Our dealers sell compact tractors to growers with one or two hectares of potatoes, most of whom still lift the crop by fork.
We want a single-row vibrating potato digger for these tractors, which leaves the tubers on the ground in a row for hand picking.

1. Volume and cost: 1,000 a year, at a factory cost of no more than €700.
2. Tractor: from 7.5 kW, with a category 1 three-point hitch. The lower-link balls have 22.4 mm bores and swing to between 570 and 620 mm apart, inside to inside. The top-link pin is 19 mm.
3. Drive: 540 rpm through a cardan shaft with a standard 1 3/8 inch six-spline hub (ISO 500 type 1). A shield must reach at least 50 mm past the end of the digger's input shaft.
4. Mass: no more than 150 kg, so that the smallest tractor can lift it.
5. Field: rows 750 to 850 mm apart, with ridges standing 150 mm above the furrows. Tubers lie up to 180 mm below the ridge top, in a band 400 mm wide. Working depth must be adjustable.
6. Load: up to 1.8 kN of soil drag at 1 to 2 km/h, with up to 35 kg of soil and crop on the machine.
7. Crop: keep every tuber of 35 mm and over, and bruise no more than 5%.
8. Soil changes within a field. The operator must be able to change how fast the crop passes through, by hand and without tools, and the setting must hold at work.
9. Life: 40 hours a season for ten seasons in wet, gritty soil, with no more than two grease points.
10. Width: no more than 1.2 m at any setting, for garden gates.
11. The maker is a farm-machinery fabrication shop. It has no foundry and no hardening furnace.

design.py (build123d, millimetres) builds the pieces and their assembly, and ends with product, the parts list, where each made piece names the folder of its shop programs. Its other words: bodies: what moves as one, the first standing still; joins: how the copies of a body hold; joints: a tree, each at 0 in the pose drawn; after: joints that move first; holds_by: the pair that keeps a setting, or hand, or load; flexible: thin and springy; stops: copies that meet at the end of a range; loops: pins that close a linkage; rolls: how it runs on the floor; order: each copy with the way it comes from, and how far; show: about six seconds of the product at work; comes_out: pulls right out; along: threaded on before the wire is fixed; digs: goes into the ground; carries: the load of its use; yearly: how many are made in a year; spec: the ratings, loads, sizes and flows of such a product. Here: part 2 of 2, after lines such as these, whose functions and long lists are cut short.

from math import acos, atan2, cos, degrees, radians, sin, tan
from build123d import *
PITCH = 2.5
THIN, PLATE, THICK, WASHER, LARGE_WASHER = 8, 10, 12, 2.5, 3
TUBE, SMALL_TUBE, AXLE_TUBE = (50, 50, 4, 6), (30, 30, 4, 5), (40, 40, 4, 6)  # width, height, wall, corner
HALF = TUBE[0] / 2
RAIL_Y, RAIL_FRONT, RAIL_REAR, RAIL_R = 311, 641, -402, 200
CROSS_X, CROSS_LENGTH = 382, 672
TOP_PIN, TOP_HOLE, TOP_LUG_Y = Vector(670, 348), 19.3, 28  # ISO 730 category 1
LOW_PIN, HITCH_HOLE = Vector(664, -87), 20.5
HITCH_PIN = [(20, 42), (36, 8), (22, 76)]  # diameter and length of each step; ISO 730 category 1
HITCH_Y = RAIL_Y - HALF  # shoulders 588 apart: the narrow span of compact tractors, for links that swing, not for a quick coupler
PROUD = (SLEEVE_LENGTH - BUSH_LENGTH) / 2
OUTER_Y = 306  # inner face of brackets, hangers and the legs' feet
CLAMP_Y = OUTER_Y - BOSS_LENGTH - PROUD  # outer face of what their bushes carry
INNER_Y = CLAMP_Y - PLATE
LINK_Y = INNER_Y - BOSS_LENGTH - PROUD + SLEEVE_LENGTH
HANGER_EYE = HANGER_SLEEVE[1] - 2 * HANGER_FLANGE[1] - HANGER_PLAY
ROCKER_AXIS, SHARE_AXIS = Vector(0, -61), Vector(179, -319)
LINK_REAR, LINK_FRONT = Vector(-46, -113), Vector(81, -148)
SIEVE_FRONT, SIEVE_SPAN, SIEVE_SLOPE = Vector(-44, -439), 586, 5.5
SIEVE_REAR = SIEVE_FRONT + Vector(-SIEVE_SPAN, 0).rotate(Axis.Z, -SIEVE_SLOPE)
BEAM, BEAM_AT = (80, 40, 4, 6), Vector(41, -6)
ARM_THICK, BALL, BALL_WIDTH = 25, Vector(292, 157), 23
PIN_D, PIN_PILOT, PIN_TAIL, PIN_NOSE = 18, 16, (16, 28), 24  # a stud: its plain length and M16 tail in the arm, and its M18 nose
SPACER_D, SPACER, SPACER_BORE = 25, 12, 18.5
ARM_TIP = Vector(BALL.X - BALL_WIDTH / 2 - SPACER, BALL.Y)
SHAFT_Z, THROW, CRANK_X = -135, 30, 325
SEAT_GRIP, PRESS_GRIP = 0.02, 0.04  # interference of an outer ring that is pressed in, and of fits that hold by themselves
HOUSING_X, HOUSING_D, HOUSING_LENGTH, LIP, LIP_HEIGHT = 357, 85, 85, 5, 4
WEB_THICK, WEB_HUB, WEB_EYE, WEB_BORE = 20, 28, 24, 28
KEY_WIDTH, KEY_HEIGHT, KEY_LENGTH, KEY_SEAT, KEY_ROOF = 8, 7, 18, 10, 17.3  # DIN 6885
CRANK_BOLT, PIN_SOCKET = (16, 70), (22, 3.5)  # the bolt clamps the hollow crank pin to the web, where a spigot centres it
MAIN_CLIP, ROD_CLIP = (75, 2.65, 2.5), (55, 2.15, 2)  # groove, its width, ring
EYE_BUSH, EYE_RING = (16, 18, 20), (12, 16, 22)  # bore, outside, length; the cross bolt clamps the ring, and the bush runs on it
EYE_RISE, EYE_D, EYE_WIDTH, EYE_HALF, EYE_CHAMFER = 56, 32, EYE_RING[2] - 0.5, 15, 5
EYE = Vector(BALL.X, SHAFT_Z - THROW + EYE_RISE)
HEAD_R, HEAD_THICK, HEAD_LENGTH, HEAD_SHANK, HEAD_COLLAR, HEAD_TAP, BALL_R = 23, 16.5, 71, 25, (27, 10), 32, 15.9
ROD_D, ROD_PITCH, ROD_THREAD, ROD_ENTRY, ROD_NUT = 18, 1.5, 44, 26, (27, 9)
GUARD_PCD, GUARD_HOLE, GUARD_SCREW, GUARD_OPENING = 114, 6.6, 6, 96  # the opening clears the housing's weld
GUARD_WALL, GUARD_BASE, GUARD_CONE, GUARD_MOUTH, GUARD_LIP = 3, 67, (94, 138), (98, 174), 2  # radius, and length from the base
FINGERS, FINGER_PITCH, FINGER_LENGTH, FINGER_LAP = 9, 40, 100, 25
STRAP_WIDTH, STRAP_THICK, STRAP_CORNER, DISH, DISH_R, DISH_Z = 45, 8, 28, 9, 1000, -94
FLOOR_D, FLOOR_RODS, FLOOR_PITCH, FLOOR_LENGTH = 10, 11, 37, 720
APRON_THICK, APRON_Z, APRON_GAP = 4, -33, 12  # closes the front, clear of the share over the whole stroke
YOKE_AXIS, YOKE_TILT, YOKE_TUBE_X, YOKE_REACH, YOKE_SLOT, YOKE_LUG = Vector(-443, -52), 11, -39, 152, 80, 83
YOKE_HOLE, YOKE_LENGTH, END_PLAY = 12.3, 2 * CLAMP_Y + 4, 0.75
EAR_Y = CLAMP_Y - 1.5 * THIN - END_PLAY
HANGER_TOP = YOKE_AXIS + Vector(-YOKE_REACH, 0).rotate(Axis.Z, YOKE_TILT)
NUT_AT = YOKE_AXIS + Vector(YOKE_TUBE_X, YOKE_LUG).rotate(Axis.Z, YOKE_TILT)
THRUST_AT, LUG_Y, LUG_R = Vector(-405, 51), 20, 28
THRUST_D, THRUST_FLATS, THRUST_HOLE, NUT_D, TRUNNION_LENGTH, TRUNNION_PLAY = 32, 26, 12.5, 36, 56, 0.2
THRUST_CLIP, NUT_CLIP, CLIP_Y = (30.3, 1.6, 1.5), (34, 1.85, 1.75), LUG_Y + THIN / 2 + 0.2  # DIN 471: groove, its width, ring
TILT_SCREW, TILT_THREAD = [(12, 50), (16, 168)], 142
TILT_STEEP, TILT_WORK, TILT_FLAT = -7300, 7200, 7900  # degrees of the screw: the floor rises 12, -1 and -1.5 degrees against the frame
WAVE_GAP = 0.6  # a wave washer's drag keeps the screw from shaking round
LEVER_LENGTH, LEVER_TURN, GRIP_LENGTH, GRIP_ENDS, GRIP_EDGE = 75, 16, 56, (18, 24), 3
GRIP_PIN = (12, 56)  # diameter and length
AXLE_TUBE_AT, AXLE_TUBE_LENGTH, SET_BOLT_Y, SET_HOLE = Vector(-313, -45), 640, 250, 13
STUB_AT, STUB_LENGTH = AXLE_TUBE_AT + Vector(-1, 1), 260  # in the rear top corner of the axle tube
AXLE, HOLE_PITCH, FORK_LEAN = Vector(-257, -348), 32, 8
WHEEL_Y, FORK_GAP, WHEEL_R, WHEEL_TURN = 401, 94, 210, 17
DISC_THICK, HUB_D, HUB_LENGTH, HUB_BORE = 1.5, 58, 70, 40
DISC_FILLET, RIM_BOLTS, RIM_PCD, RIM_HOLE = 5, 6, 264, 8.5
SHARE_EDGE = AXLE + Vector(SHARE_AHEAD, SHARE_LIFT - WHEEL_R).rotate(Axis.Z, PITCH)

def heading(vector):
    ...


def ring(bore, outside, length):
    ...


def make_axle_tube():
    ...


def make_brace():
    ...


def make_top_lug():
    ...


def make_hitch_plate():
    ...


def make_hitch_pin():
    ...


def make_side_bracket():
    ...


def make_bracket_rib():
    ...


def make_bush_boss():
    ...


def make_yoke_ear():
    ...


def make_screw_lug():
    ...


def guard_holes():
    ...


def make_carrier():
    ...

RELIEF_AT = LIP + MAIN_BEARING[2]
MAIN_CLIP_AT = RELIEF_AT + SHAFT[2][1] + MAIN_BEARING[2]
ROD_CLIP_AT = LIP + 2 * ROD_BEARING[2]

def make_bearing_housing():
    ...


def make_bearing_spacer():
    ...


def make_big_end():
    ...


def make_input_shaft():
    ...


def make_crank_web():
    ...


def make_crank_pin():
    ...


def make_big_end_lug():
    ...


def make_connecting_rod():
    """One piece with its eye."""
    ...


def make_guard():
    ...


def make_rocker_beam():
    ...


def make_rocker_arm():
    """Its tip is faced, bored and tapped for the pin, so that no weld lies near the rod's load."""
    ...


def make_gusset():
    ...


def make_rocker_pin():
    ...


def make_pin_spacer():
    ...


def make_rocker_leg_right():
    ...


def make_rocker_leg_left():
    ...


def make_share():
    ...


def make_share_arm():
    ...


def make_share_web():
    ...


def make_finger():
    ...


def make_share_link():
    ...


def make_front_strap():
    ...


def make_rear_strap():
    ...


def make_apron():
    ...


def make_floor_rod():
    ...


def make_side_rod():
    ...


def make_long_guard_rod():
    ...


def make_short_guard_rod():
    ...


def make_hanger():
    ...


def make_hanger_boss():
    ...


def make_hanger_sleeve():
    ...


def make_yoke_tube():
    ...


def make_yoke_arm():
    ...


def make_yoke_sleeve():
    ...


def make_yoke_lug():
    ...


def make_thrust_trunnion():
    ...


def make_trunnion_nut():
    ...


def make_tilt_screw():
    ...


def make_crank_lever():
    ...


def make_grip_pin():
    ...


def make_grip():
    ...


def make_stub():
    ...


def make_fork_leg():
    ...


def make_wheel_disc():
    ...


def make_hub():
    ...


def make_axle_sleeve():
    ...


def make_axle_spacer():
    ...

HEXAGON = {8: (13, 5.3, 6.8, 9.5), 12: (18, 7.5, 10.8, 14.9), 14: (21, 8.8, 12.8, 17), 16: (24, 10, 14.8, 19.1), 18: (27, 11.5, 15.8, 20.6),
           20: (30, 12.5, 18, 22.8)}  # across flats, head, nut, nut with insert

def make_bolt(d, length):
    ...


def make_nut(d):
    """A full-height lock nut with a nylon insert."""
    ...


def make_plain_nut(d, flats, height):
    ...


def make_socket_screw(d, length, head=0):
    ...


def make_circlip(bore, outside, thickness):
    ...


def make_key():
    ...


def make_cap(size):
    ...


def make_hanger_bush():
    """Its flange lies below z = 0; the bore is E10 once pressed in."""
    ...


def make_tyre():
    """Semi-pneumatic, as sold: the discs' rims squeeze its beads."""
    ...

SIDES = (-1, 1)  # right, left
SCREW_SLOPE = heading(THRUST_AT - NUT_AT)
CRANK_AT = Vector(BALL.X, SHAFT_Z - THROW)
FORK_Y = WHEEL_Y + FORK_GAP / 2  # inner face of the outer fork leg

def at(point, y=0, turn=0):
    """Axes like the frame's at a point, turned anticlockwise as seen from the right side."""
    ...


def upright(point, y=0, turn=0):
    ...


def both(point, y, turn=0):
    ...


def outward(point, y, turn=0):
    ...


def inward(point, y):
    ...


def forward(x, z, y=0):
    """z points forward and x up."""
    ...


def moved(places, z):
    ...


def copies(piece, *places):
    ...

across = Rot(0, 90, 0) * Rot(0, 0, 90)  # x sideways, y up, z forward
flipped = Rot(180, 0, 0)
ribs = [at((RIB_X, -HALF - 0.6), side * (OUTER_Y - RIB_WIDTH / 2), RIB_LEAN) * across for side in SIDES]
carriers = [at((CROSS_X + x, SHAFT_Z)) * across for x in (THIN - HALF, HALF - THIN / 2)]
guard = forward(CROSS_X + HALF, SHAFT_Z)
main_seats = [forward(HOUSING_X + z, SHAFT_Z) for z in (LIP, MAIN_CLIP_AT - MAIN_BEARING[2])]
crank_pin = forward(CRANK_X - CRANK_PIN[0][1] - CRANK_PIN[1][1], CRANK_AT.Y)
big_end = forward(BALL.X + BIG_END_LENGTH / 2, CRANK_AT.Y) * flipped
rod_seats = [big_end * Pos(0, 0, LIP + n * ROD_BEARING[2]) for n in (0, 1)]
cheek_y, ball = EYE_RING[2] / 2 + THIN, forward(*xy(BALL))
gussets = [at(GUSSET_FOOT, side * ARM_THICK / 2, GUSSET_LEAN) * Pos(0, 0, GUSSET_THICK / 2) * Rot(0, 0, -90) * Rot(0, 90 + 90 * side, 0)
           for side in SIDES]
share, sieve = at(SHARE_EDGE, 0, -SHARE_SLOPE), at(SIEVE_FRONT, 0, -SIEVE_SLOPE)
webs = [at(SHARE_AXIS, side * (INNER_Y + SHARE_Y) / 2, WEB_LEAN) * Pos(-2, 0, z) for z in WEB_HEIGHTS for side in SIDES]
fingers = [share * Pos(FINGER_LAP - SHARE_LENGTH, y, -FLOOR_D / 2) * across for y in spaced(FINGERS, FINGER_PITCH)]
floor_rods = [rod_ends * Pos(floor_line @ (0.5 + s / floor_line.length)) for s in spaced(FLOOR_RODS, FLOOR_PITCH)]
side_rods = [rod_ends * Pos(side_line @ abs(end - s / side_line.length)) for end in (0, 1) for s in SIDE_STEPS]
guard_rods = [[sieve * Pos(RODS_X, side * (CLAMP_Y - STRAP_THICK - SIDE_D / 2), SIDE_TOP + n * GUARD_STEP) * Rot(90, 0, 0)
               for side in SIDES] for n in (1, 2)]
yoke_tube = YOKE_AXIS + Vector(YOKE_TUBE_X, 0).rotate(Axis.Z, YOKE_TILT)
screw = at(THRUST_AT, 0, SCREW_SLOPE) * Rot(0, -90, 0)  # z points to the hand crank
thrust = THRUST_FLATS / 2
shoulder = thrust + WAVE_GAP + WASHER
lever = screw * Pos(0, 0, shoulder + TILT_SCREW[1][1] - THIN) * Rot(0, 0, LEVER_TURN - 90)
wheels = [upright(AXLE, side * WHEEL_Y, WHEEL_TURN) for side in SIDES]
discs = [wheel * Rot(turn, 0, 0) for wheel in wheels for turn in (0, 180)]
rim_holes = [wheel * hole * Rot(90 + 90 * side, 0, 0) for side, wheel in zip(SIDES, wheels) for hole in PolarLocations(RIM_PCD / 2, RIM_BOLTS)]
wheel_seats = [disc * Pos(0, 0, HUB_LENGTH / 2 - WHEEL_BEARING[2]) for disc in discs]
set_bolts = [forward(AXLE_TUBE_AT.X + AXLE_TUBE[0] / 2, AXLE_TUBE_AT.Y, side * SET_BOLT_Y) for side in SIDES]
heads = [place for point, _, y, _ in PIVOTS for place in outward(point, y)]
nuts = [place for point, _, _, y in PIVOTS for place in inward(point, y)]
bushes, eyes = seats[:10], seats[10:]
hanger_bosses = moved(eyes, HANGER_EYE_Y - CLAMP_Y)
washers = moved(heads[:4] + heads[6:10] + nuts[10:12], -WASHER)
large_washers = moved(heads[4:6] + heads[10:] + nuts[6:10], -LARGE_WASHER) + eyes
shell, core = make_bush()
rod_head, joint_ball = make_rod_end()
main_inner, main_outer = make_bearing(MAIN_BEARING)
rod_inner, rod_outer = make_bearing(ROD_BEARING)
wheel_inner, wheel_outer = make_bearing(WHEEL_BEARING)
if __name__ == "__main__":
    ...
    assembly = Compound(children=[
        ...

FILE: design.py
        upright(AXLE_TUBE_AT) * make_axle_tube(),  # Axle tube-1
        upright((CROSS_X, -HALF)) * make_brace(),  # Brace-1
        *copies(make_top_lug(), both(TOP_PIN, TOP_LUG_Y)),  # Top lug
        *copies(make_hitch_plate(), both(LOW_PIN, HITCH_Y - THICK / 2)),  # Hitch plate
        *copies(make_side_bracket(), both(ROCKER_AXIS, OUTER_Y + THICK / 2)),  # Side bracket
        *copies(make_bracket_rib(), ribs),  # Bracket rib

        *copies(make_yoke_ear(), both(YOKE_AXIS, EAR_Y)),  # Yoke ear
        *copies(make_screw_lug(), both(THRUST_AT, LUG_Y)),  # Screw lug
        *copies(make_carrier(), carriers),  # Carrier
        forward(HOUSING_X, SHAFT_Z) * make_bearing_housing(),  # Bearing housing-1
        *copies(make_bush_boss(), moved(bushes, PROUD)),  # Bush boss
        *copies(make_hitch_pin(), outward(LOW_PIN, HITCH_Y - HITCH_PIN[0][1])),  # Hitch pin
        guard * make_guard(),  # Guard-1
        forward(CRANK_X, SHAFT_Z) * make_input_shaft(),  # Input shaft-1
        forward(HOUSING_X + RELIEF_AT, SHAFT_Z) * make_bearing_spacer(),  # Bearing spacer-1
        forward(CRANK_X + WEB_THICK / 2, SHAFT_Z) * make_crank_web(),  # Crank web-1
        crank_pin * make_crank_pin(),  # Crank pin-1
        big_end * make_big_end(),  # Big end-1
        *copies(make_big_end_lug(), both(EYE, cheek_y - THIN / 2)),  # Big end lug
        at(EYE - Vector(0, EYE_HALF)) * make_connecting_rod(),  # Connecting rod-1
        upright(BEAM_AT) * make_rocker_beam(),  # Rocker beam-1
        upright(BEAM_AT) * make_rocker_arm(),  # Rocker arm-1
        *copies(make_gusset(), gussets),  # Gusset
        forward(ARM_TIP.X - PIN_PILOT - PIN_TAIL[1], BALL.Y) * make_rocker_pin(),  # Rocker pin-1
        *copies(make_pin_spacer(), moved([ball * flipped, ball], BALL_WIDTH / 2)),  # Pin spacer
        upright(ROCKER_AXIS, -INNER_Y) * make_rocker_leg_right(),  # Rocker leg right-1
        upright(ROCKER_AXIS, INNER_Y) * make_rocker_leg_left(),  # Rocker leg left-1
        share * make_share(),  # Share-1
        *copies(make_share_arm(), both(SHARE_AXIS, INNER_Y + PLATE / 2)),  # Share arm
        *copies(make_share_web(), webs),  # Share web
        *copies(make_finger(), fingers),  # Finger
        *copies(make_share_link(), both(LINK_REAR, LINK_Y + THIN / 2, heading(LINK_FRONT - LINK_REAR))),  # Share link
        sieve * across * make_front_strap(),  # Front strap-1
        sieve * Pos(-SIEVE_SPAN, 0) * across * make_rear_strap(),  # Rear strap-1
        sieve * Pos((STRAP_WIDTH + APRON_THICK) / 2, 0) * across * make_apron(),  # Apron-1
        *copies(make_floor_rod(), floor_rods),  # Floor rod
        *copies(make_side_rod(), side_rods),  # Side rod
        *copies(make_long_guard_rod(), guard_rods[0]),  # Long guard rod
        *copies(make_short_guard_rod(), guard_rods[1]),  # Short guard rod
        *copies(make_hanger(), both(SIEVE_REAR, OUTER_Y + THIN / 2, heading(HANGER_TOP - SIEVE_REAR))),  # Hanger
        *copies(make_hanger_boss(), hanger_bosses),  # Hanger boss
        *copies(make_hanger_sleeve(), moved(eyes, LARGE_WASHER)),  # Hanger sleeve
        upright(yoke_tube, 0, YOKE_TILT) * make_yoke_tube(),  # Yoke tube-1
        *copies(make_yoke_arm(), both(YOKE_AXIS, CLAMP_Y - THIN / 2, YOKE_TILT)),  # Yoke arm
        *copies(make_yoke_sleeve(), outward(YOKE_AXIS, EAR_Y + THIN / 2)),  # Yoke sleeve
        *copies(make_yoke_lug(), both(NUT_AT, LUG_Y, YOKE_TILT)),  # Yoke lug
        upright(THRUST_AT, 0, SCREW_SLOPE) * make_thrust_trunnion(),  # Thrust trunnion-1
        upright(NUT_AT, 0, SCREW_SLOPE) * make_trunnion_nut(),  # Trunnion nut-1
        screw * Pos(0, 0, shoulder - TILT_SCREW[0][1]) * make_tilt_screw(),  # Tilt screw-1
        lever * make_crank_lever(),  # Crank lever-1
        lever * Pos(LEVER_LENGTH, 0, GRIP_PIN[1] - THIN / 2) * make_grip_pin(),  # Grip pin-1
        lever * Pos(LEVER_LENGTH, 0, THIN / 2) * make_grip(),  # Grip-1
        *copies(make_stub(), both(STUB_AT, FORK_Y + THIN - STUB_LENGTH / 2)),  # Stub
        *copies(make_fork_leg(), both(STUB_AT, FORK_Y + THIN / 2), both(STUB_AT, FORK_Y - FORK_GAP - THIN / 2)),  # Fork leg
        *copies(make_wheel_disc(), discs),  # Wheel disc
        *copies(make_hub(), outward(AXLE, WHEEL_Y - HUB_LENGTH / 2)),  # Hub
        *copies(make_axle_sleeve(), inward(AXLE, FORK_Y)),  # Axle sleeve
        *copies(make_axle_spacer(), moved(discs, HUB_LENGTH / 2)),  # Axle spacer
        *copies(make_tyre(), wheels),  # Tyre

        *copies(make_hanger_bush(), hanger_bosses, [place * flipped for place in moved(hanger_bosses, HANGER_EYE)]),  # Hanger bush

        *copies(shell, bushes),  # Bush shell
        *copies(core, bushes),  # Bush core
        *copies(make_bolt(14, 70), heads),  # Pivot bolt
        *copies(make_nut(14), nuts, inward(AXLE, FORK_Y - FORK_GAP - THIN)),  # Nut M14
        *copies(ring(15, 28, WASHER), washers),  # Washer M14
        *copies(ring(15, 44, LARGE_WASHER), large_washers),  # Large washer
        *copies(make_bolt(14, 130), outward(AXLE, FORK_Y + THIN)),  # Axle bolt
        *copies(wheel_inner, wheel_seats),  # Wheel bearing inner
        *copies(wheel_outer, wheel_seats),  # Wheel bearing outer
        *copies(make_bolt(8, 16), moved(rim_holes, DISC_THICK)),  # Rim bolt
        *copies(make_nut(8), moved([hole * flipped for hole in rim_holes], DISC_THICK)),  # Rim nut
        *copies(make_plain_nut(12, 19, 10), set_bolts),  # Weld nut
        *copies(make_plain_nut(12, 18, 6), moved(set_bolts, 10)),  # Jam nut
        *copies(make_bolt(12, 30), moved(set_bolts, 24)),  # Set bolt
        *copies(make_bolt(12, 40), inward(YOKE_AXIS, EAR_Y - THIN / 2)),  # Yoke bolt
        upright(EYE, cheek_y) * flipped * make_bolt(12, 55),  # Cross bolt-1
        upright(EYE, EYE_BUSH[2] / 2) * ring(EYE_BUSH[0] + 0.06, EYE_BUSH[1] + PRESS_GRIP, EYE_BUSH[2]),  # Eye bush-1
        upright(EYE, EYE_RING[2] / 2) * ring(EYE_RING[0] + 0.04, *EYE_RING[1:]),  # Eye ring-1
        *copies(ring(13, 24, WASHER), outward(YOKE_AXIS, CLAMP_Y + END_PLAY), moved([screw], thrust + WAVE_GAP), moved([screw * flipped], thrust)),  # Washer M12
        screw * Pos(0, 0, thrust) * ring(13, 24, 0.5),  # Wave washer-1
        *copies(make_nut(12), outward(YOKE_AXIS, CLAMP_Y + END_PLAY + WASHER), moved([screw * flipped], thrust + WASHER), [upright(EYE, -cheek_y)]),  # Nut M12
        *copies(ring(21, 37, LARGE_WASHER), inward(LOW_PIN, HITCH_Y - THICK)),  # Washer M20
        *copies(make_nut(20), inward(LOW_PIN, HITCH_Y - THICK - LARGE_WASHER)),  # Nut M20
        ball * Pos(0, 0, BALL_WIDTH / 2 + SPACER) * make_nut(PIN_D),  # Nut M18-1
        at(BALL) * rod_head,  # Rod head-1
        at(BALL) * joint_ball,  # Joint ball-1
        at(BALL - Vector(0, HEAD_LENGTH + ROD_NUT[1])) * make_plain_nut(ROD_D, *ROD_NUT),  # Rod nut-1
        *copies(main_inner, main_seats),  # Shaft bearing inner
        *copies(main_outer, main_seats),  # Shaft bearing outer
        *copies(rod_inner, rod_seats),  # Big end bearing inner
        *copies(rod_outer, rod_seats),  # Big end bearing outer
        forward(HOUSING_X + MAIN_CLIP_AT, SHAFT_Z) * make_circlip(65, MAIN_CLIP[0], MAIN_CLIP[2]),  # Housing circlip-1
        big_end * Pos(0, 0, ROD_CLIP_AT) * make_circlip(47, ROD_CLIP[0], ROD_CLIP[2]),  # Big end circlip-1
        crank_pin * flipped * ring(17, 30, LARGE_WASHER),  # Washer M16-1
        crank_pin * flipped * Pos(0, 0, LARGE_WASHER) * make_bolt(*CRANK_BOLT),  # Crank bolt-1
        *copies(make_circlip(THRUST_CLIP[0], THRUST_D + 5, THRUST_CLIP[2]), outward(THRUST_AT, CLIP_Y)),  # Thrust circlip
        *copies(make_circlip(NUT_CLIP[0], NUT_D + 5, NUT_CLIP[2]), outward(NUT_AT, CLIP_Y)),  # Nut circlip
        forward(CRANK_X + 1 + KEY_LENGTH / 2, SHAFT_Z + KEY_SEAT) * make_key(),  # Key-1
        at((CRANK_X + WEB_THICK / 2, SHAFT_Z + KEY_SEAT + KEY_HEIGHT + 10)) * make_socket_screw(8, 10),  # Set screw-1
        *copies(ring(6.4, 12, 1.6), [guard * Pos(x, y, GUARD_WALL) for x, y in guard_holes()]),  # Washer M6
        *copies(make_socket_screw(GUARD_SCREW, 16, 10), [guard * Pos(x, y, GUARD_WALL + 1.6) for x, y in guard_holes()]),  # Guard screw
        *copies(make_cap(TUBE), [forward(RAIL_FRONT, 0, side * RAIL_Y) for side in SIDES], outward((CROSS_X, -2 * HALF), CROSS_LENGTH / 2)),  # Large cap
        *copies(make_cap(SMALL_TUBE), outward(yoke_tube, YOKE_LENGTH / 2, YOKE_TILT), outward(STUB_AT, FORK_Y + THIN)),  # Small cap
    ])


def point(place, y=0):
    return list(at(place, y).position)


def way(x, y, z, length=1):
    return list(Vector(x, y, z).normalized().rotate(Axis.Y, PITCH) * length)


def named(piece, *numbers):
    return [f"{piece}-{n}" for n in numbers or (1,)]


def series(piece, count):
    return named(piece, *range(1, count + 1))


def made(material, finish, *names):
    return {name: {"folder": name.lower().replace(" ", "_"), "material": material, "finish": finish} for name in names}


def lock_nut(standard, d, pitch):
    return {"bought": f"lock nut {standard} M{d}, class 10", "material": "steel", "finish": ZINC,
            "threads": [{"male": False, "d": d, "pitch": pitch, "from": [0, 0, 0], "to": [0, 0, HEXAGON[d][2]]}]}


def joined(kind, piece, *groups):
    return [[other, piece, kind] for group in groups for other in group]


def put(names, direction, travel):
    return {"put": names, "from": way(*direction), "travel": travel}


def hinge(name, on, place, y=0, axis=(0, 1, 0), **more):
    return {"name": name, "type": "hinge", "on": on, "moves": name, "at": point(place, y), "axis": way(*axis), **more}


GREEN, ZINC, S235, S355 = "#3c9a3e paint", "zinc steel", "mild steel S235", "structural steel S355"
ABOVE, BELOW, AHEAD, BEHIND, RIGHT, LEFT = (0, 0, 1), (0, 0, -1), (1, 0, 0), (-1, 0, 0), (0, -1, 0), (0, 1, 0)
HANDS = [(1, "right", RIGHT, LEFT), (2, "left", LEFT, RIGHT)]  # copy number, side, outward, inward
ROCKER, SHARE, FRONT, LINK_A, LINK_B, TOP, REAR = range(0, 14, 2)  # a pivot's copies follow this number
ROD_END = "rod end ISO 12240-4 K 18, female M18 x 1.5, with grease nipple"
LEGS = {1: "Rocker leg right-1", 2: "Rocker leg left-1"}
SCREW_WAY = (-cos(radians(SCREW_SLOPE)), 0, -sin(radians(SCREW_SLOPE)))
TIP_WAY = tuple(-v for v in SCREW_WAY)
YOKE_WAY = (cos(radians(YOKE_TILT)), 0, sin(radians(YOKE_TILT)))
SIEVE_UP = (sin(radians(SIEVE_SLOPE)), 0, cos(radians(SIEVE_SLOPE)))
WASHERS = {ROCKER: [("Washer M14", 0)], SHARE: [("Washer M14", 2)], FRONT: [("Large washer", 0)],
           TOP: [("Large washer", 2), ("Washer M14", 8)], REAR: [("Large washer", 4)],
           LINK_A: [("Washer M14", 4), ("Large washer", 6)], LINK_B: [("Washer M14", 6), ("Large washer", 8)]}


def pair(piece, first=0):
    return named(piece, first + 1, first + 2)


def boss(pivot, n):
    return [f"Bush boss-{pivot + n}", f"Bush shell-{pivot + n}"]


def eye(pivot, n):
    """A hanger's boss and its inner and outer bush."""
    first = pivot - TOP + n
    return [f"Hanger boss-{first}", *named("Hanger bush", first, first + 4)]


def fasteners(pivot, n):
    return [f"{piece}-{first + n}" for piece, first in [("Pivot bolt", pivot), ("Nut M14", pivot), *WASHERS[pivot]]]


def pin(pivot, n):
    """What a pivot's bolt clamps together."""
    sleeve = [f"Bush core-{pivot + n}"] if pivot < TOP else [f"Hanger sleeve-{pivot - TOP + n}", f"Large washer-{pivot + n}"]
    return sleeve + fasteners(pivot, n)


def bossed(name, n, pivots, direction):
    """A plate takes its bosses, and they are bored, before it joins its weldment."""
    return group(name.lower(), [{"put": [name]}, put(named("Bush boss", *[pivot + n for pivot in pivots]), HANDS[n - 1][3], 30)], direction, 30)


def press_bushes(*pivots):
    return [put(named("Bush shell", pivot + n) + named("Bush core", pivot + n), inside, 50) for pivot in pivots for n, _, _, inside in HANDS]


def bolt_up(*pivots):
    steps = []
    for pivot in pivots:
        for n, _, outside, inside in HANDS:
            bolt, nut, washer, *inner = fasteners(pivot, n)
            steps += [put([washer], outside, 20), put([bolt], outside, 80), *[put([name], inside, 30) for name in inner], put([nut], inside, 21 if pivot == SHARE else 70)]
    return steps


def bearing(name, n):
    return [f"{name} inner-{n}", f"{name} outer-{n}"]


def rim_fasteners(piece, n):
    return named(piece, *range(RIM_BOLTS * (n - 1) + 1, RIM_BOLTS * n + 1))


def group(name, steps, direction, travel):
    return [{"group": name, "steps": steps}, put(["@" + name], direction, travel)]


def hanger_steps(n, side, outside, inside):
    bosses, inner, outer = map(list, zip(eye(TOP, n), eye(REAR, n)))
    steps = [{"put": named("Hanger", n)}, put(bosses, inside, 30), put(inner, inside, 20), put(outer, outside, 20),
             put(named("Hanger sleeve", n, n + 2), outside, 40)]
    return [put(named("Large washer", TOP + n, REAR + n), outside, 20), *group(side + " hanger", steps, outside, 40)]


def wheel_steps(n, side, outside, inside):
    first, second = 2 * n - 1, 2 * n
    wheel = [{"put": named("Hub", n)}, put(bearing("Wheel bearing", first), RIGHT, 30), put(named("Axle sleeve", n), LEFT, 100),
             put(bearing("Wheel bearing", second), LEFT, 40), put(named("Wheel disc", first), RIGHT, 60), put(named("Tyre", n), LEFT, 90),
             put(named("Wheel disc", second), LEFT, 60), put(rim_fasteners("Rim bolt", n), outside, 30), put(rim_fasteners("Rim nut", n), inside, 30),
             put(named("Axle spacer", first), RIGHT, 20), put(named("Axle spacer", second), LEFT, 20)]
    fork = [{"put": named("Stub", n)}, put(named("Fork leg", n + 2), outside, 130), put(named("Fork leg", n), outside, 20),
            *group(side + " wheel", wheel, BELOW, 260), put(named("Axle bolt", n), outside, 140), put(named("Nut M14", 14 + n), inside, 30)]
    return group(side + " fork", fork, outside, 160) + [put(named("Jam nut", n), AHEAD, 20), put(named("Set bolt", n), AHEAD, 40)]


FRAME_STEPS = [
    {"put": ["Main frame-1"]}, put(["Hitch arch-1"], ABOVE, 30), put(["Cross member-1", "Axle tube-1"], BELOW, 30),
    put(["Brace-1"], BEHIND, 60), put(pair("Top lug") + pair("Screw lug"), (1, 0, 1), 60), put(pair("Yoke ear"), (-1, 0, -1), 40),
    put(pair("Weld nut"), AHEAD, 20), *[step for n in (1, 2) for step in bossed(f"Side bracket-{n}", n, (ROCKER, SHARE), BELOW)],
    put(pair("Bracket rib"), AHEAD, 60), *[put(named("Hitch plate", n), inside, 30) for n, _, _, inside in HANDS],
    *group("housing", [{"put": ["Bearing housing-1"]}, put(["Carrier-1"], BEHIND, 30), put(["Carrier-2"], AHEAD, 80)], BELOW, 30),
    *press_bushes(ROCKER, SHARE)]
ROCKER_STEPS = [
    {"put": ["Rocker beam-1"]}, put(["Rocker arm-1"], RIGHT, 300), put(pair("Gusset"), ABOVE, 30),
    *[step for n, _, outside, _ in HANDS for step in bossed(LEGS[n], n, (FRONT, LINK_A), outside)],
    *press_bushes(FRONT, LINK_A)]
SHARE_STEPS = [
    {"put": ["Share-1"]}, put(series("Finger", FINGERS), BELOW, 20),
    *[put(named("Share web", n, n + 2), outside, 20) for n, _, outside, _ in HANDS],
    *[step for n, _, outside, _ in HANDS for step in bossed(f"Share arm-{n}", n, [LINK_B], outside)], *press_bushes(LINK_B)]
SIEVE_STEPS = [
    {"put": ["Floor rod-6"]}, put(["Front strap-1", "Rear strap-1"], BELOW, 30),
    put(named("Floor rod", 1, 2, 3, 4, 5, 7, 8, 9, 10, 11), SIEVE_UP, 260),
    put(named("Side rod", *range(1, 7)), (0, 1, 1), 60), put(named("Side rod", *range(7, 13)), (0, -1, 1), 60),
    put(pair("Long guard rod"), SIEVE_UP, 80), put(pair("Short guard rod"), SIEVE_UP, 40), put(["Apron-1"], AHEAD, 20)]
YOKE_STEPS = [{"put": ["Yoke tube-1"]}, put(pair("Yoke lug"), (-sin(radians(YOKE_TILT)), 0, cos(radians(YOKE_TILT))), 40),
              *[put(named("Yoke arm", n), outside, 30) for n, _, outside, _ in HANDS]]
SHAFT_STEPS = [{"put": ["Input shaft-1"]}, put(bearing("Shaft bearing", 1), BEHIND, 60), put(["Bearing spacer-1"], AHEAD, 140),
               put(bearing("Shaft bearing", 2), AHEAD, 120)]
BIG_END_STEPS = [{"put": ["Big end-1"]}, put(pair("Big end lug"), ABOVE, 20), put(bearing("Big end bearing", 1), BEHIND, 50),
                 put(bearing("Big end bearing", 2), BEHIND, 30), put(["Big end circlip-1"], BEHIND, 20), put(["Crank pin-1"], AHEAD, 50)]
ROD_STEPS = [{"put": ["Connecting rod-1"]}, put(["Eye bush-1"], RIGHT, 30), put(["Eye ring-1"], RIGHT, 30),
             put(["Rod nut-1"], ABOVE, 50), put(["Rod head-1", "Joint ball-1"], ABOVE, 40)]

product = {
    "name": "Vibrating potato digger",
    "yearly": 1000,
    "pieces": {
        **made(S235, GREEN, "Main frame", "Hitch arch", "Cross member", "Brace", "Bracket rib", "Yoke ear", "Screw lug",
               "Carrier", "Rocker beam", "Gusset", "Share web", "Apron", "Hanger", "Hanger boss", "Yoke tube", "Yoke arm", "Yoke lug"),
        **made(S355, GREEN, "Top lug", "Hitch plate", "Side bracket", "Bush boss", "Bearing housing", "Rocker arm", "Rocker leg right",
               "Rocker leg left", "Share arm", "Share link", "Axle tube", "Stub", "Fork leg", "Front strap", "Rear strap"),
        **made(S355, GREEN, "Finger", "Floor rod", "Side rod", "Long guard rod", "Short guard rod"),  # bright drawn
        **made(S355, ZINC, "Crank web", "Big end", "Big end lug", "Connecting rod", "Tilt screw", "Crank lever", "Grip pin"),
        **made(S235, ZINC, "Bearing spacer"),
        **made("free-cutting steel 11SMnPb30", ZINC, "Thrust trunnion", "Trunnion nut", "Hub", "Axle sleeve", "Axle spacer"),
        **made("steel C45", ZINC, "Hitch pin", "Crank pin", "Pin spacer", "Yoke sleeve", "Hanger sleeve"),
        **made("alloy steel 42CrMo4", ZINC, "Input shaft", "Rocker pin"),  # from toughened bar
        **made("wear steel 450 HB", GREEN, "Share"),
        **made("steel DC01", ZINC, "Wheel disc"),
        **made("rubber NR", "black rubber", "Grip"),
        **made("PP", "black plastic", "Guard"),
        # Hexagon bolts are class 10.9, bearings are sealed and C3; stud, crank bolt, set screw and guard screws have thread locker
        **{name: {"bought": standard} for name, standard in {
            "Pivot bolt": "ISO4017 M14x70", "Axle bolt": "ISO4017 M14x130", "Rim bolt": "ISO4017 M8x16", "Set bolt": "ISO4017 M12x30",
            "Yoke bolt": "ISO4017 M12x40", "Cross bolt": "ISO4017 M12x55", "Crank bolt": "ISO4017 M16x70", "Guard screw": "ISO4762 M6x16",
            "Wave washer": "DIN137 M12", "Set screw": "ISO4026 M8x10", "Jam nut": "ISO4035 M12", "Washer M6": "ISO7089 M6",
            "Washer M12": "ISO7089 M12", "Washer M14": "ISO7089 M14", "Washer M16": "ISO7089 M16", "Washer M20": "ISO7089 M20",
            "Wheel bearing inner": "BEARING 6204", "Wheel bearing outer": "BEARING 6204",
            "Big end bearing inner": "BEARING 6205", "Big end bearing outer": "BEARING 6205"}.items()},
        "Rim nut": lock_nut("ISO 7040", 8, 1.25), "Nut M12": lock_nut("ISO 7040", 12, 1.75), "Nut M14": lock_nut("ISO 7040", 14, 2),
        "Nut M18": lock_nut("DIN 982", 18, 2.5), "Nut M20": lock_nut("ISO 7040", 20, 2.5),
        "Rod nut": {"bought": "thin nut ISO 8675 M18 x 1.5", "material": "steel", "finish": ZINC,
                    "threads": [{"male": False, "d": ROD_D, "pitch": ROD_PITCH, "from": [0, 0, 0], "to": [0, 0, ROD_NUT[1]]}]},
        "Tyre": {"bought": "semi-pneumatic implement tyre 420 x 75", "material": "rubber NR", "finish": "black rubber"},
        "Hanger bush": {"bought": "flanged dry-running polymer bush 25 x 28 x 16", "material": "PA6-GF30", "finish": "black plastic"},
        **{name: {"bought": "sealed ball bearing 6207-2RS, 35 x 72 x 17", "material": "bearing steel 100Cr6", "finish": "steel"}
           for name in ("Shaft bearing inner", "Shaft bearing outer")},
        # The bush's core is a steel sleeve with its rubber bonded on and into the shell
        **{name: {"bought": "rubber-metal bush 14 x 40 x 30/38", "material": "steel", "finish": finish}
           for name, finish in (("Bush shell", ZINC), ("Bush core", "black rubber"))},
        "Rod head": {"bought": ROD_END, "material": "steel", "finish": ZINC, "threads": [
            {"male": False, "d": ROD_D, "pitch": ROD_PITCH, "from": [0, 0, -HEAD_LENGTH], "to": [0, 0, HEAD_TAP - HEAD_LENGTH]}]},
        "Joint ball": {"bought": ROD_END, "material": "bearing steel 100Cr6", "finish": "steel"},
        "Eye bush": {"bought": "wrapped bush ISO 3547, 16 x 18 x 20, PTFE lined", "material": "steel", "finish": "steel"},
        "Eye ring": {"bought": "hardened inner ring IR 12 x 16 x 22", "material": "bearing steel 100Cr6", "finish": "steel"},
        "Large washer": {"bought": "large washer DIN 9021, 15 x 44 x 3", "material": "steel", "finish": ZINC},
        "Weld nut": {"bought": "weld nut DIN 929 M12", "material": S235, "finish": GREEN,
                     "threads": [{"male": False, "d": 12, "pitch": 1.75, "from": [0, 0, 0], "to": [0, 0, 10]}]},
        "Key": {"bought": "parallel key DIN 6885 A 8 x 7 x 18", "material": "steel C45", "finish": "steel"},
        **{name: {"bought": "circlip " + size, "material": "spring steel", "finish": "blackened steel", "flexible": True} for name, size in (
            ("Housing circlip", "DIN 472 72 x 2.5"), ("Big end circlip", "DIN 472 52 x 2"),
            ("Thrust circlip", "DIN 471 32 x 1.5"), ("Nut circlip", "DIN 471 36 x 1.75"))},
        "Large cap": {"bought": "ribbed tube insert 50 x 50", "material": "LDPE", "finish": "black plastic"},
        "Small cap": {"bought": "ribbed tube insert 30 x 30", "material": "LDPE", "finish": "black plastic"},
    },
    "bodies": {
        "frame": ["Main frame-1"],
        "crank": ["Input shaft-1", "Crank web-1", "Crank pin-1", "Key-1", "Set screw-1", "Crank bolt-1", "Washer M16-1",
                  *pair("Shaft bearing inner"), *pair("Big end bearing inner")],
        "big end": ["Big end-1", *pair("Big end lug"), *pair("Big end bearing outer"), "Big end circlip-1", "Cross bolt-1", "Eye ring-1", "Nut M12-4"],
        "rod": ["Connecting rod-1", "Eye bush-1", "Rod head-1", "Rod nut-1"],
        "rocker": ["Rocker beam-1", "Rocker arm-1", *pair("Gusset"), "Rocker pin-1", *pair("Pin spacer"), "Nut M18-1", "Joint ball-1", *LEGS.values(),
                   *[name for n in (1, 2) for name in pin(ROCKER, n) + boss(FRONT, n) + boss(LINK_A, n)]],
        "share": ["Share-1", *pair("Share arm"), *series("Share web", 4), *series("Finger", FINGERS),
                  *[name for n in (1, 2) for name in pin(SHARE, n) + boss(LINK_B, n)]],
        "sieve": ["Front strap-1", "Rear strap-1", "Apron-1", *series("Floor rod", FLOOR_RODS), *series("Side rod", 12), *pair("Long guard rod"),
                  *pair("Short guard rod"), *[name for n in (1, 2) for name in pin(FRONT, n) + pin(REAR, n)]],
        "yoke": ["Yoke tube-1", *pair("Yoke arm"), *pair("Yoke lug"), *pair("Small cap")],
        "hanger bolts": [*pin(TOP, 1), *pin(TOP, 2)],
        "trunnion nut": ["Trunnion nut-1", *pair("Nut circlip")],
        "tilt screw": ["Tilt screw-1", "Crank lever-1", "Grip pin-1", "Grip-1", "Wave washer-1", *pair("Washer M12", 2), "Nut M12-3"],
        "thrust trunnion": ["Thrust trunnion-1", *pair("Thrust circlip")],
        **{side + " link": [f"Share link-{n}", *pin(LINK_A, n), *pin(LINK_B, n)] for n, side, _, _ in HANDS},
        **{side + " hanger": [f"Hanger-{n}", *eye(TOP, n), *eye(REAR, n)] for n, side, _, _ in HANDS},
        **{side + " fork": [f"Stub-{n}", *named("Fork leg", n, n + 2), f"Small cap-{n + 2}", f"Axle bolt-{n}", f"Nut M14-{14 + n}", f"Axle sleeve-{n}",
                            *pair("Axle spacer", 2 * n - 2), *pair("Wheel bearing inner", 2 * n - 2)] for n, side, _, _ in HANDS},
        **{side + " wheel": [f"Tyre-{n}", f"Hub-{n}", *pair("Wheel disc", 2 * n - 2), *pair("Wheel bearing outer", 2 * n - 2),
                             *rim_fasteners("Rim bolt", n), *rim_fasteners("Rim nut", n)] for n, side, _, _ in HANDS},
    },
    "joins": [  # all welds are MAG fillets, but for the projection-welded nuts; their beads aren't drawn
        *joined("weld", "Main frame-1", ["Hitch arch-1", "Cross member-1", "Axle tube-1"], pair("Hitch plate"), pair("Side bracket"), pair("Screw lug")),
        *joined("weld", "Hitch arch-1", ["Brace-1"], pair("Top lug")),
        *joined("weld", "Cross member-1", ["Brace-1"], pair("Carrier")),
        *joined("weld", "Bearing housing-1", pair("Carrier")),
        *joined("weld", "Axle tube-1", pair("Yoke ear"), pair("Weld nut")),
        *joined("weld", "Rocker beam-1", ["Rocker arm-1"], LEGS.values(), pair("Gusset")),
        *joined("weld", "Rocker arm-1", pair("Gusset")),

        *joined("weld", "Share-1", series("Share web", 4), series("Finger", FINGERS)),
        *joined("weld", "Front strap-1", ["Apron-1"], series("Floor rod", FLOOR_RODS), series("Side rod", 12), pair("Long guard rod"),
                pair("Short guard rod")),
        *joined("weld", "Rear strap-1", series("Floor rod", FLOOR_RODS), series("Side rod", 12)),
        *joined("weld", "Yoke tube-1", pair("Yoke arm"), pair("Yoke lug")),

        *joined("weld", "Big end-1", pair("Big end lug")),
        ["Crank web-1", "Input shaft-1", "press"],  # shrunk on warm
        ["Eye bush-1", "Connecting rod-1", "press"],
        *joined("weld", "Crank lever-1", ["Tilt screw-1", "Grip pin-1"]), ["Grip-1", "Grip pin-1", "press"],
        *[join for n in (1, 2) for join in [
            *joined("weld", f"Side bracket-{n}", named("Bracket rib", n), named("Bush boss", ROCKER + n, SHARE + n)),
            *joined("weld", LEGS[n], named("Bush boss", FRONT + n, LINK_A + n)),
            *joined("weld", f"Share arm-{n}", named("Bush boss", LINK_B + n), named("Share web", n, n + 2)),
            *joined("weld", f"Hanger-{n}", named("Hanger boss", n, n + 2)),
            *joined("weld", f"Long guard rod-{n}", named("Short guard rod", n), named("Side rod", 6 * n - 5)),
            *joined("weld", f"Stub-{n}", named("Fork leg", n, n + 2)),
            *joined("press", f"Hub-{n}", pair("Wheel bearing outer", 2 * n - 2), pair("Wheel disc", 2 * n - 2)),
            *joined("press", f"Axle sleeve-{n}", pair("Wheel bearing inner", 2 * n - 2)),
            [f"Small cap-{n + 2}", f"Stub-{n}", "press"]]],
        *[[f"Bush shell-{n}", f"Bush boss-{n}", "press"] for n in range(1, 11)],
        *[join for n in range(1, 5) for join in joined("press", f"Hanger boss-{n}", named("Hanger bush", n, n + 4))],
        *joined("press", "Input shaft-1", pair("Shaft bearing inner")),
        *joined("press", "Crank pin-1", pair("Big end bearing inner")), *joined("press", "Big end-1", pair("Big end bearing outer")),
        ["Housing circlip-1", "Bearing housing-1", "snap"], ["Big end circlip-1", "Big end-1", "snap"],
        *joined("snap", "Thrust trunnion-1", pair("Thrust circlip")), *joined("snap", "Trunnion nut-1", pair("Nut circlip")),
        *joined("press", "Main frame-1", pair("Large cap")), *joined("press", "Cross member-1", pair("Large cap", 2)),
        *joined("press", "Yoke tube-1", pair("Small cap")),
    ],
    "joints": [
        # The ten rubber bushes are tightened at mid-stroke and twist 6 degrees each way; the tilt adds a steady 7 at most to the
        # sieve's pair
        hinge("crank", "frame", (CRANK_X, SHAFT_Z), axis=AHEAD, after={"hanger bolts": 0}),
        hinge("big end", "crank", CRANK_AT, axis=AHEAD),
        hinge("rod", "big end", EYE),
        hinge("rocker", "frame", ROCKER_AXIS),
        hinge("share", "frame", SHARE_AXIS),
        hinge("sieve", "rocker", SIEVE_FRONT),
        hinge("yoke", "frame", YOKE_AXIS),
        hinge("trunnion nut", "yoke", NUT_AT),
        {**hinge("tilt screw", "trunnion nut", NUT_AT, axis=TIP_WAY), "type": "screw", "pitch": 2, "range": [TILT_STEEP, TILT_FLAT],
         "after": {"hanger bolts": 0}, "holds_by": ["Wave washer-1", "Thrust trunnion-1"]},  # from where the lugs meet to the thread's end
        hinge("thrust trunnion", "tilt screw", THRUST_AT, axis=TIP_WAY),
        # Each hanger's bolt is clamped in its own slot, and both are set alike
        {**hinge("hanger bolts", "yoke", HANGER_TOP, axis=YOKE_WAY), "type": "slide", "range": [0, 76], "after": {"tilt screw": 0},
         "holds_by": ["Washer M14-9", "Yoke arm-1"]},  # from the slot's end until the boss meets the tube's cap
        *[joint for (n, name, outside, _), side in zip(HANDS, SIDES) for joint in (
            hinge(name + " link", "rocker", LINK_REAR, side * INNER_Y),
            hinge(name + " hanger", "hanger bolts", HANGER_TOP, side * OUTER_Y),
            {**hinge(name + " fork", "frame", STUB_AT, side * SET_BOLT_Y, outside), "type": "slide", "range": [-26, 135], "comes_out": True,
             "holds_by": [f"Set bolt-{n}", f"Stub-{n}"]},  # the set bolt grips up to 45 out: a track of 750 to 890
            # The depth is set by moving the axle bolt to another of the fork's three holes
            hinge(name + " wheel", name + " fork", AXLE, side * WHEEL_Y))],
    ],
    "stops": [{"joint": "tilt screw", "at": TILT_STEEP, "between": ["Yoke lug-1", "Screw lug-1"]}],
    "loops": [
        {"between": ["rod", "rocker"], "type": "ball", "at": point(BALL), "axis": way(*AHEAD)},
        {"between": ["thrust trunnion", "frame"], "at": point(THRUST_AT, -LUG_Y), "axis": LEFT},
        *[loop for (_, name, _, _), side in zip(HANDS, SIDES) for loop in (
            {"between": [name + " link", "share"], "at": point(LINK_FRONT, side * INNER_Y), "axis": LEFT},
            {"between": [name + " hanger", "sieve"], "at": point(SIEVE_REAR, side * OUTER_Y), "axis": LEFT})],
    ],
    "rolls": {"along": AHEAD, "wheels": [["right wheel", "Tyre-1"], ["left wheel", "Tyre-2"]]},
    "digs": ["Share-1"],  # at work it hangs on the tractor's hitch, which takes the draft
    "order": [
        *FRAME_STEPS,
        *group("rocker", ROCKER_STEPS, BELOW, 600), *bolt_up(ROCKER),
        *group("shaft", SHAFT_STEPS, AHEAD, 150), put(["Housing circlip-1"], AHEAD, 110), put(["Key-1"], ABOVE, 20),
        put(["Crank web-1"], BEHIND, 30), put(["Set screw-1"], ABOVE, 20),
        *group("big end", BIG_END_STEPS, BEHIND, 60), put(["Washer M16-1"], BEHIND, 20), put(["Crank bolt-1"], BEHIND, 80),
        *group("rod", ROD_STEPS, ABOVE, 60), put(["Cross bolt-1"], LEFT, 70), put(["Nut M12-4"], RIGHT, 30),
        put(["Pin spacer-1"], ABOVE, 40), put(["Rocker pin-1"], AHEAD, 90), put(["Pin spacer-2"], AHEAD, 50), put(["Nut M18-1"], AHEAD, 30),
        *group("share", SHARE_STEPS, (1, 0, -3), 400), *bolt_up(SHARE),
        put(pair("Share link"), (-4, 0, 1), 200), *bolt_up(LINK_A, LINK_B),
        *group("yoke", YOKE_STEPS, BEHIND, 100),
        *[step for n, _, outside, inside in HANDS for step in (
            put(named("Yoke sleeve", n), outside, 20), put(named("Yoke bolt", n), inside, 50),
            put(named("Washer M12", n), outside, 30), put(named("Nut M12", n), outside, 30))],
        put(["Thrust trunnion-1", "Trunnion nut-1"], RIGHT, 60),
        *[put(named("Thrust circlip", n) + named("Nut circlip", n), outside, 20) for n, _, outside, _ in HANDS],
        put(["Wave washer-1"], SCREW_WAY, 30), put(["Washer M12-3"], SCREW_WAY, 30),
        *group("tilt screw", [{"put": ["Tilt screw-1"]}, put(["Crank lever-1"], SCREW_WAY, 20), put(["Grip pin-1"], SCREW_WAY, 20),
                              put(["Grip-1"], SCREW_WAY, 60)], SCREW_WAY, 170),
        put(["Washer M12-4"], TIP_WAY, 30), put(["Nut M12-3"], TIP_WAY, 30),
        *group("sieve", SIEVE_STEPS, BELOW, 300), *bolt_up(FRONT),
        *hanger_steps(*HANDS[0]), *hanger_steps(*HANDS[1]), *bolt_up(TOP, REAR),
        *wheel_steps(*HANDS[0]), *wheel_steps(*HANDS[1]),
        put(["Guard-1"], AHEAD, 170), put(series("Washer M6", 4), AHEAD, 200), put(series("Guard screw", 4), AHEAD, 200),
        put(pair("Large cap"), AHEAD, 30),
        *[step for n, _, outside, inside in HANDS for step in (
            put(named("Hitch pin", n), outside, 50), put(named("Washer M20", n), inside, 40), put(named("Nut M20", n), inside, 40),
            put(named("Large cap", n + 2) + named("Small cap", n, n + 2), outside, 30))],
    ],
    "show": [{"move": {"tilt screw": TILT_WORK, "hanger bolts": 0}, "seconds": 2},
             {"move": {"crank": 2160, "roll": 600, "tilt screw": TILT_WORK, "hanger bolts": 0}, "seconds": 4, "steady": True}],
    "carries": [{"on": series("Floor rod", FLOOR_RODS), "newtons": 400}],
    "spec": {"size": [None, 930, None], "grams": 136000,
             "loads": [{"on": "Share-1", "newtons": 2100, "way": BEHIND, "at": point(SHARE_EDGE)}, {"joint": "crank", "newton_metres": 79}]},
}
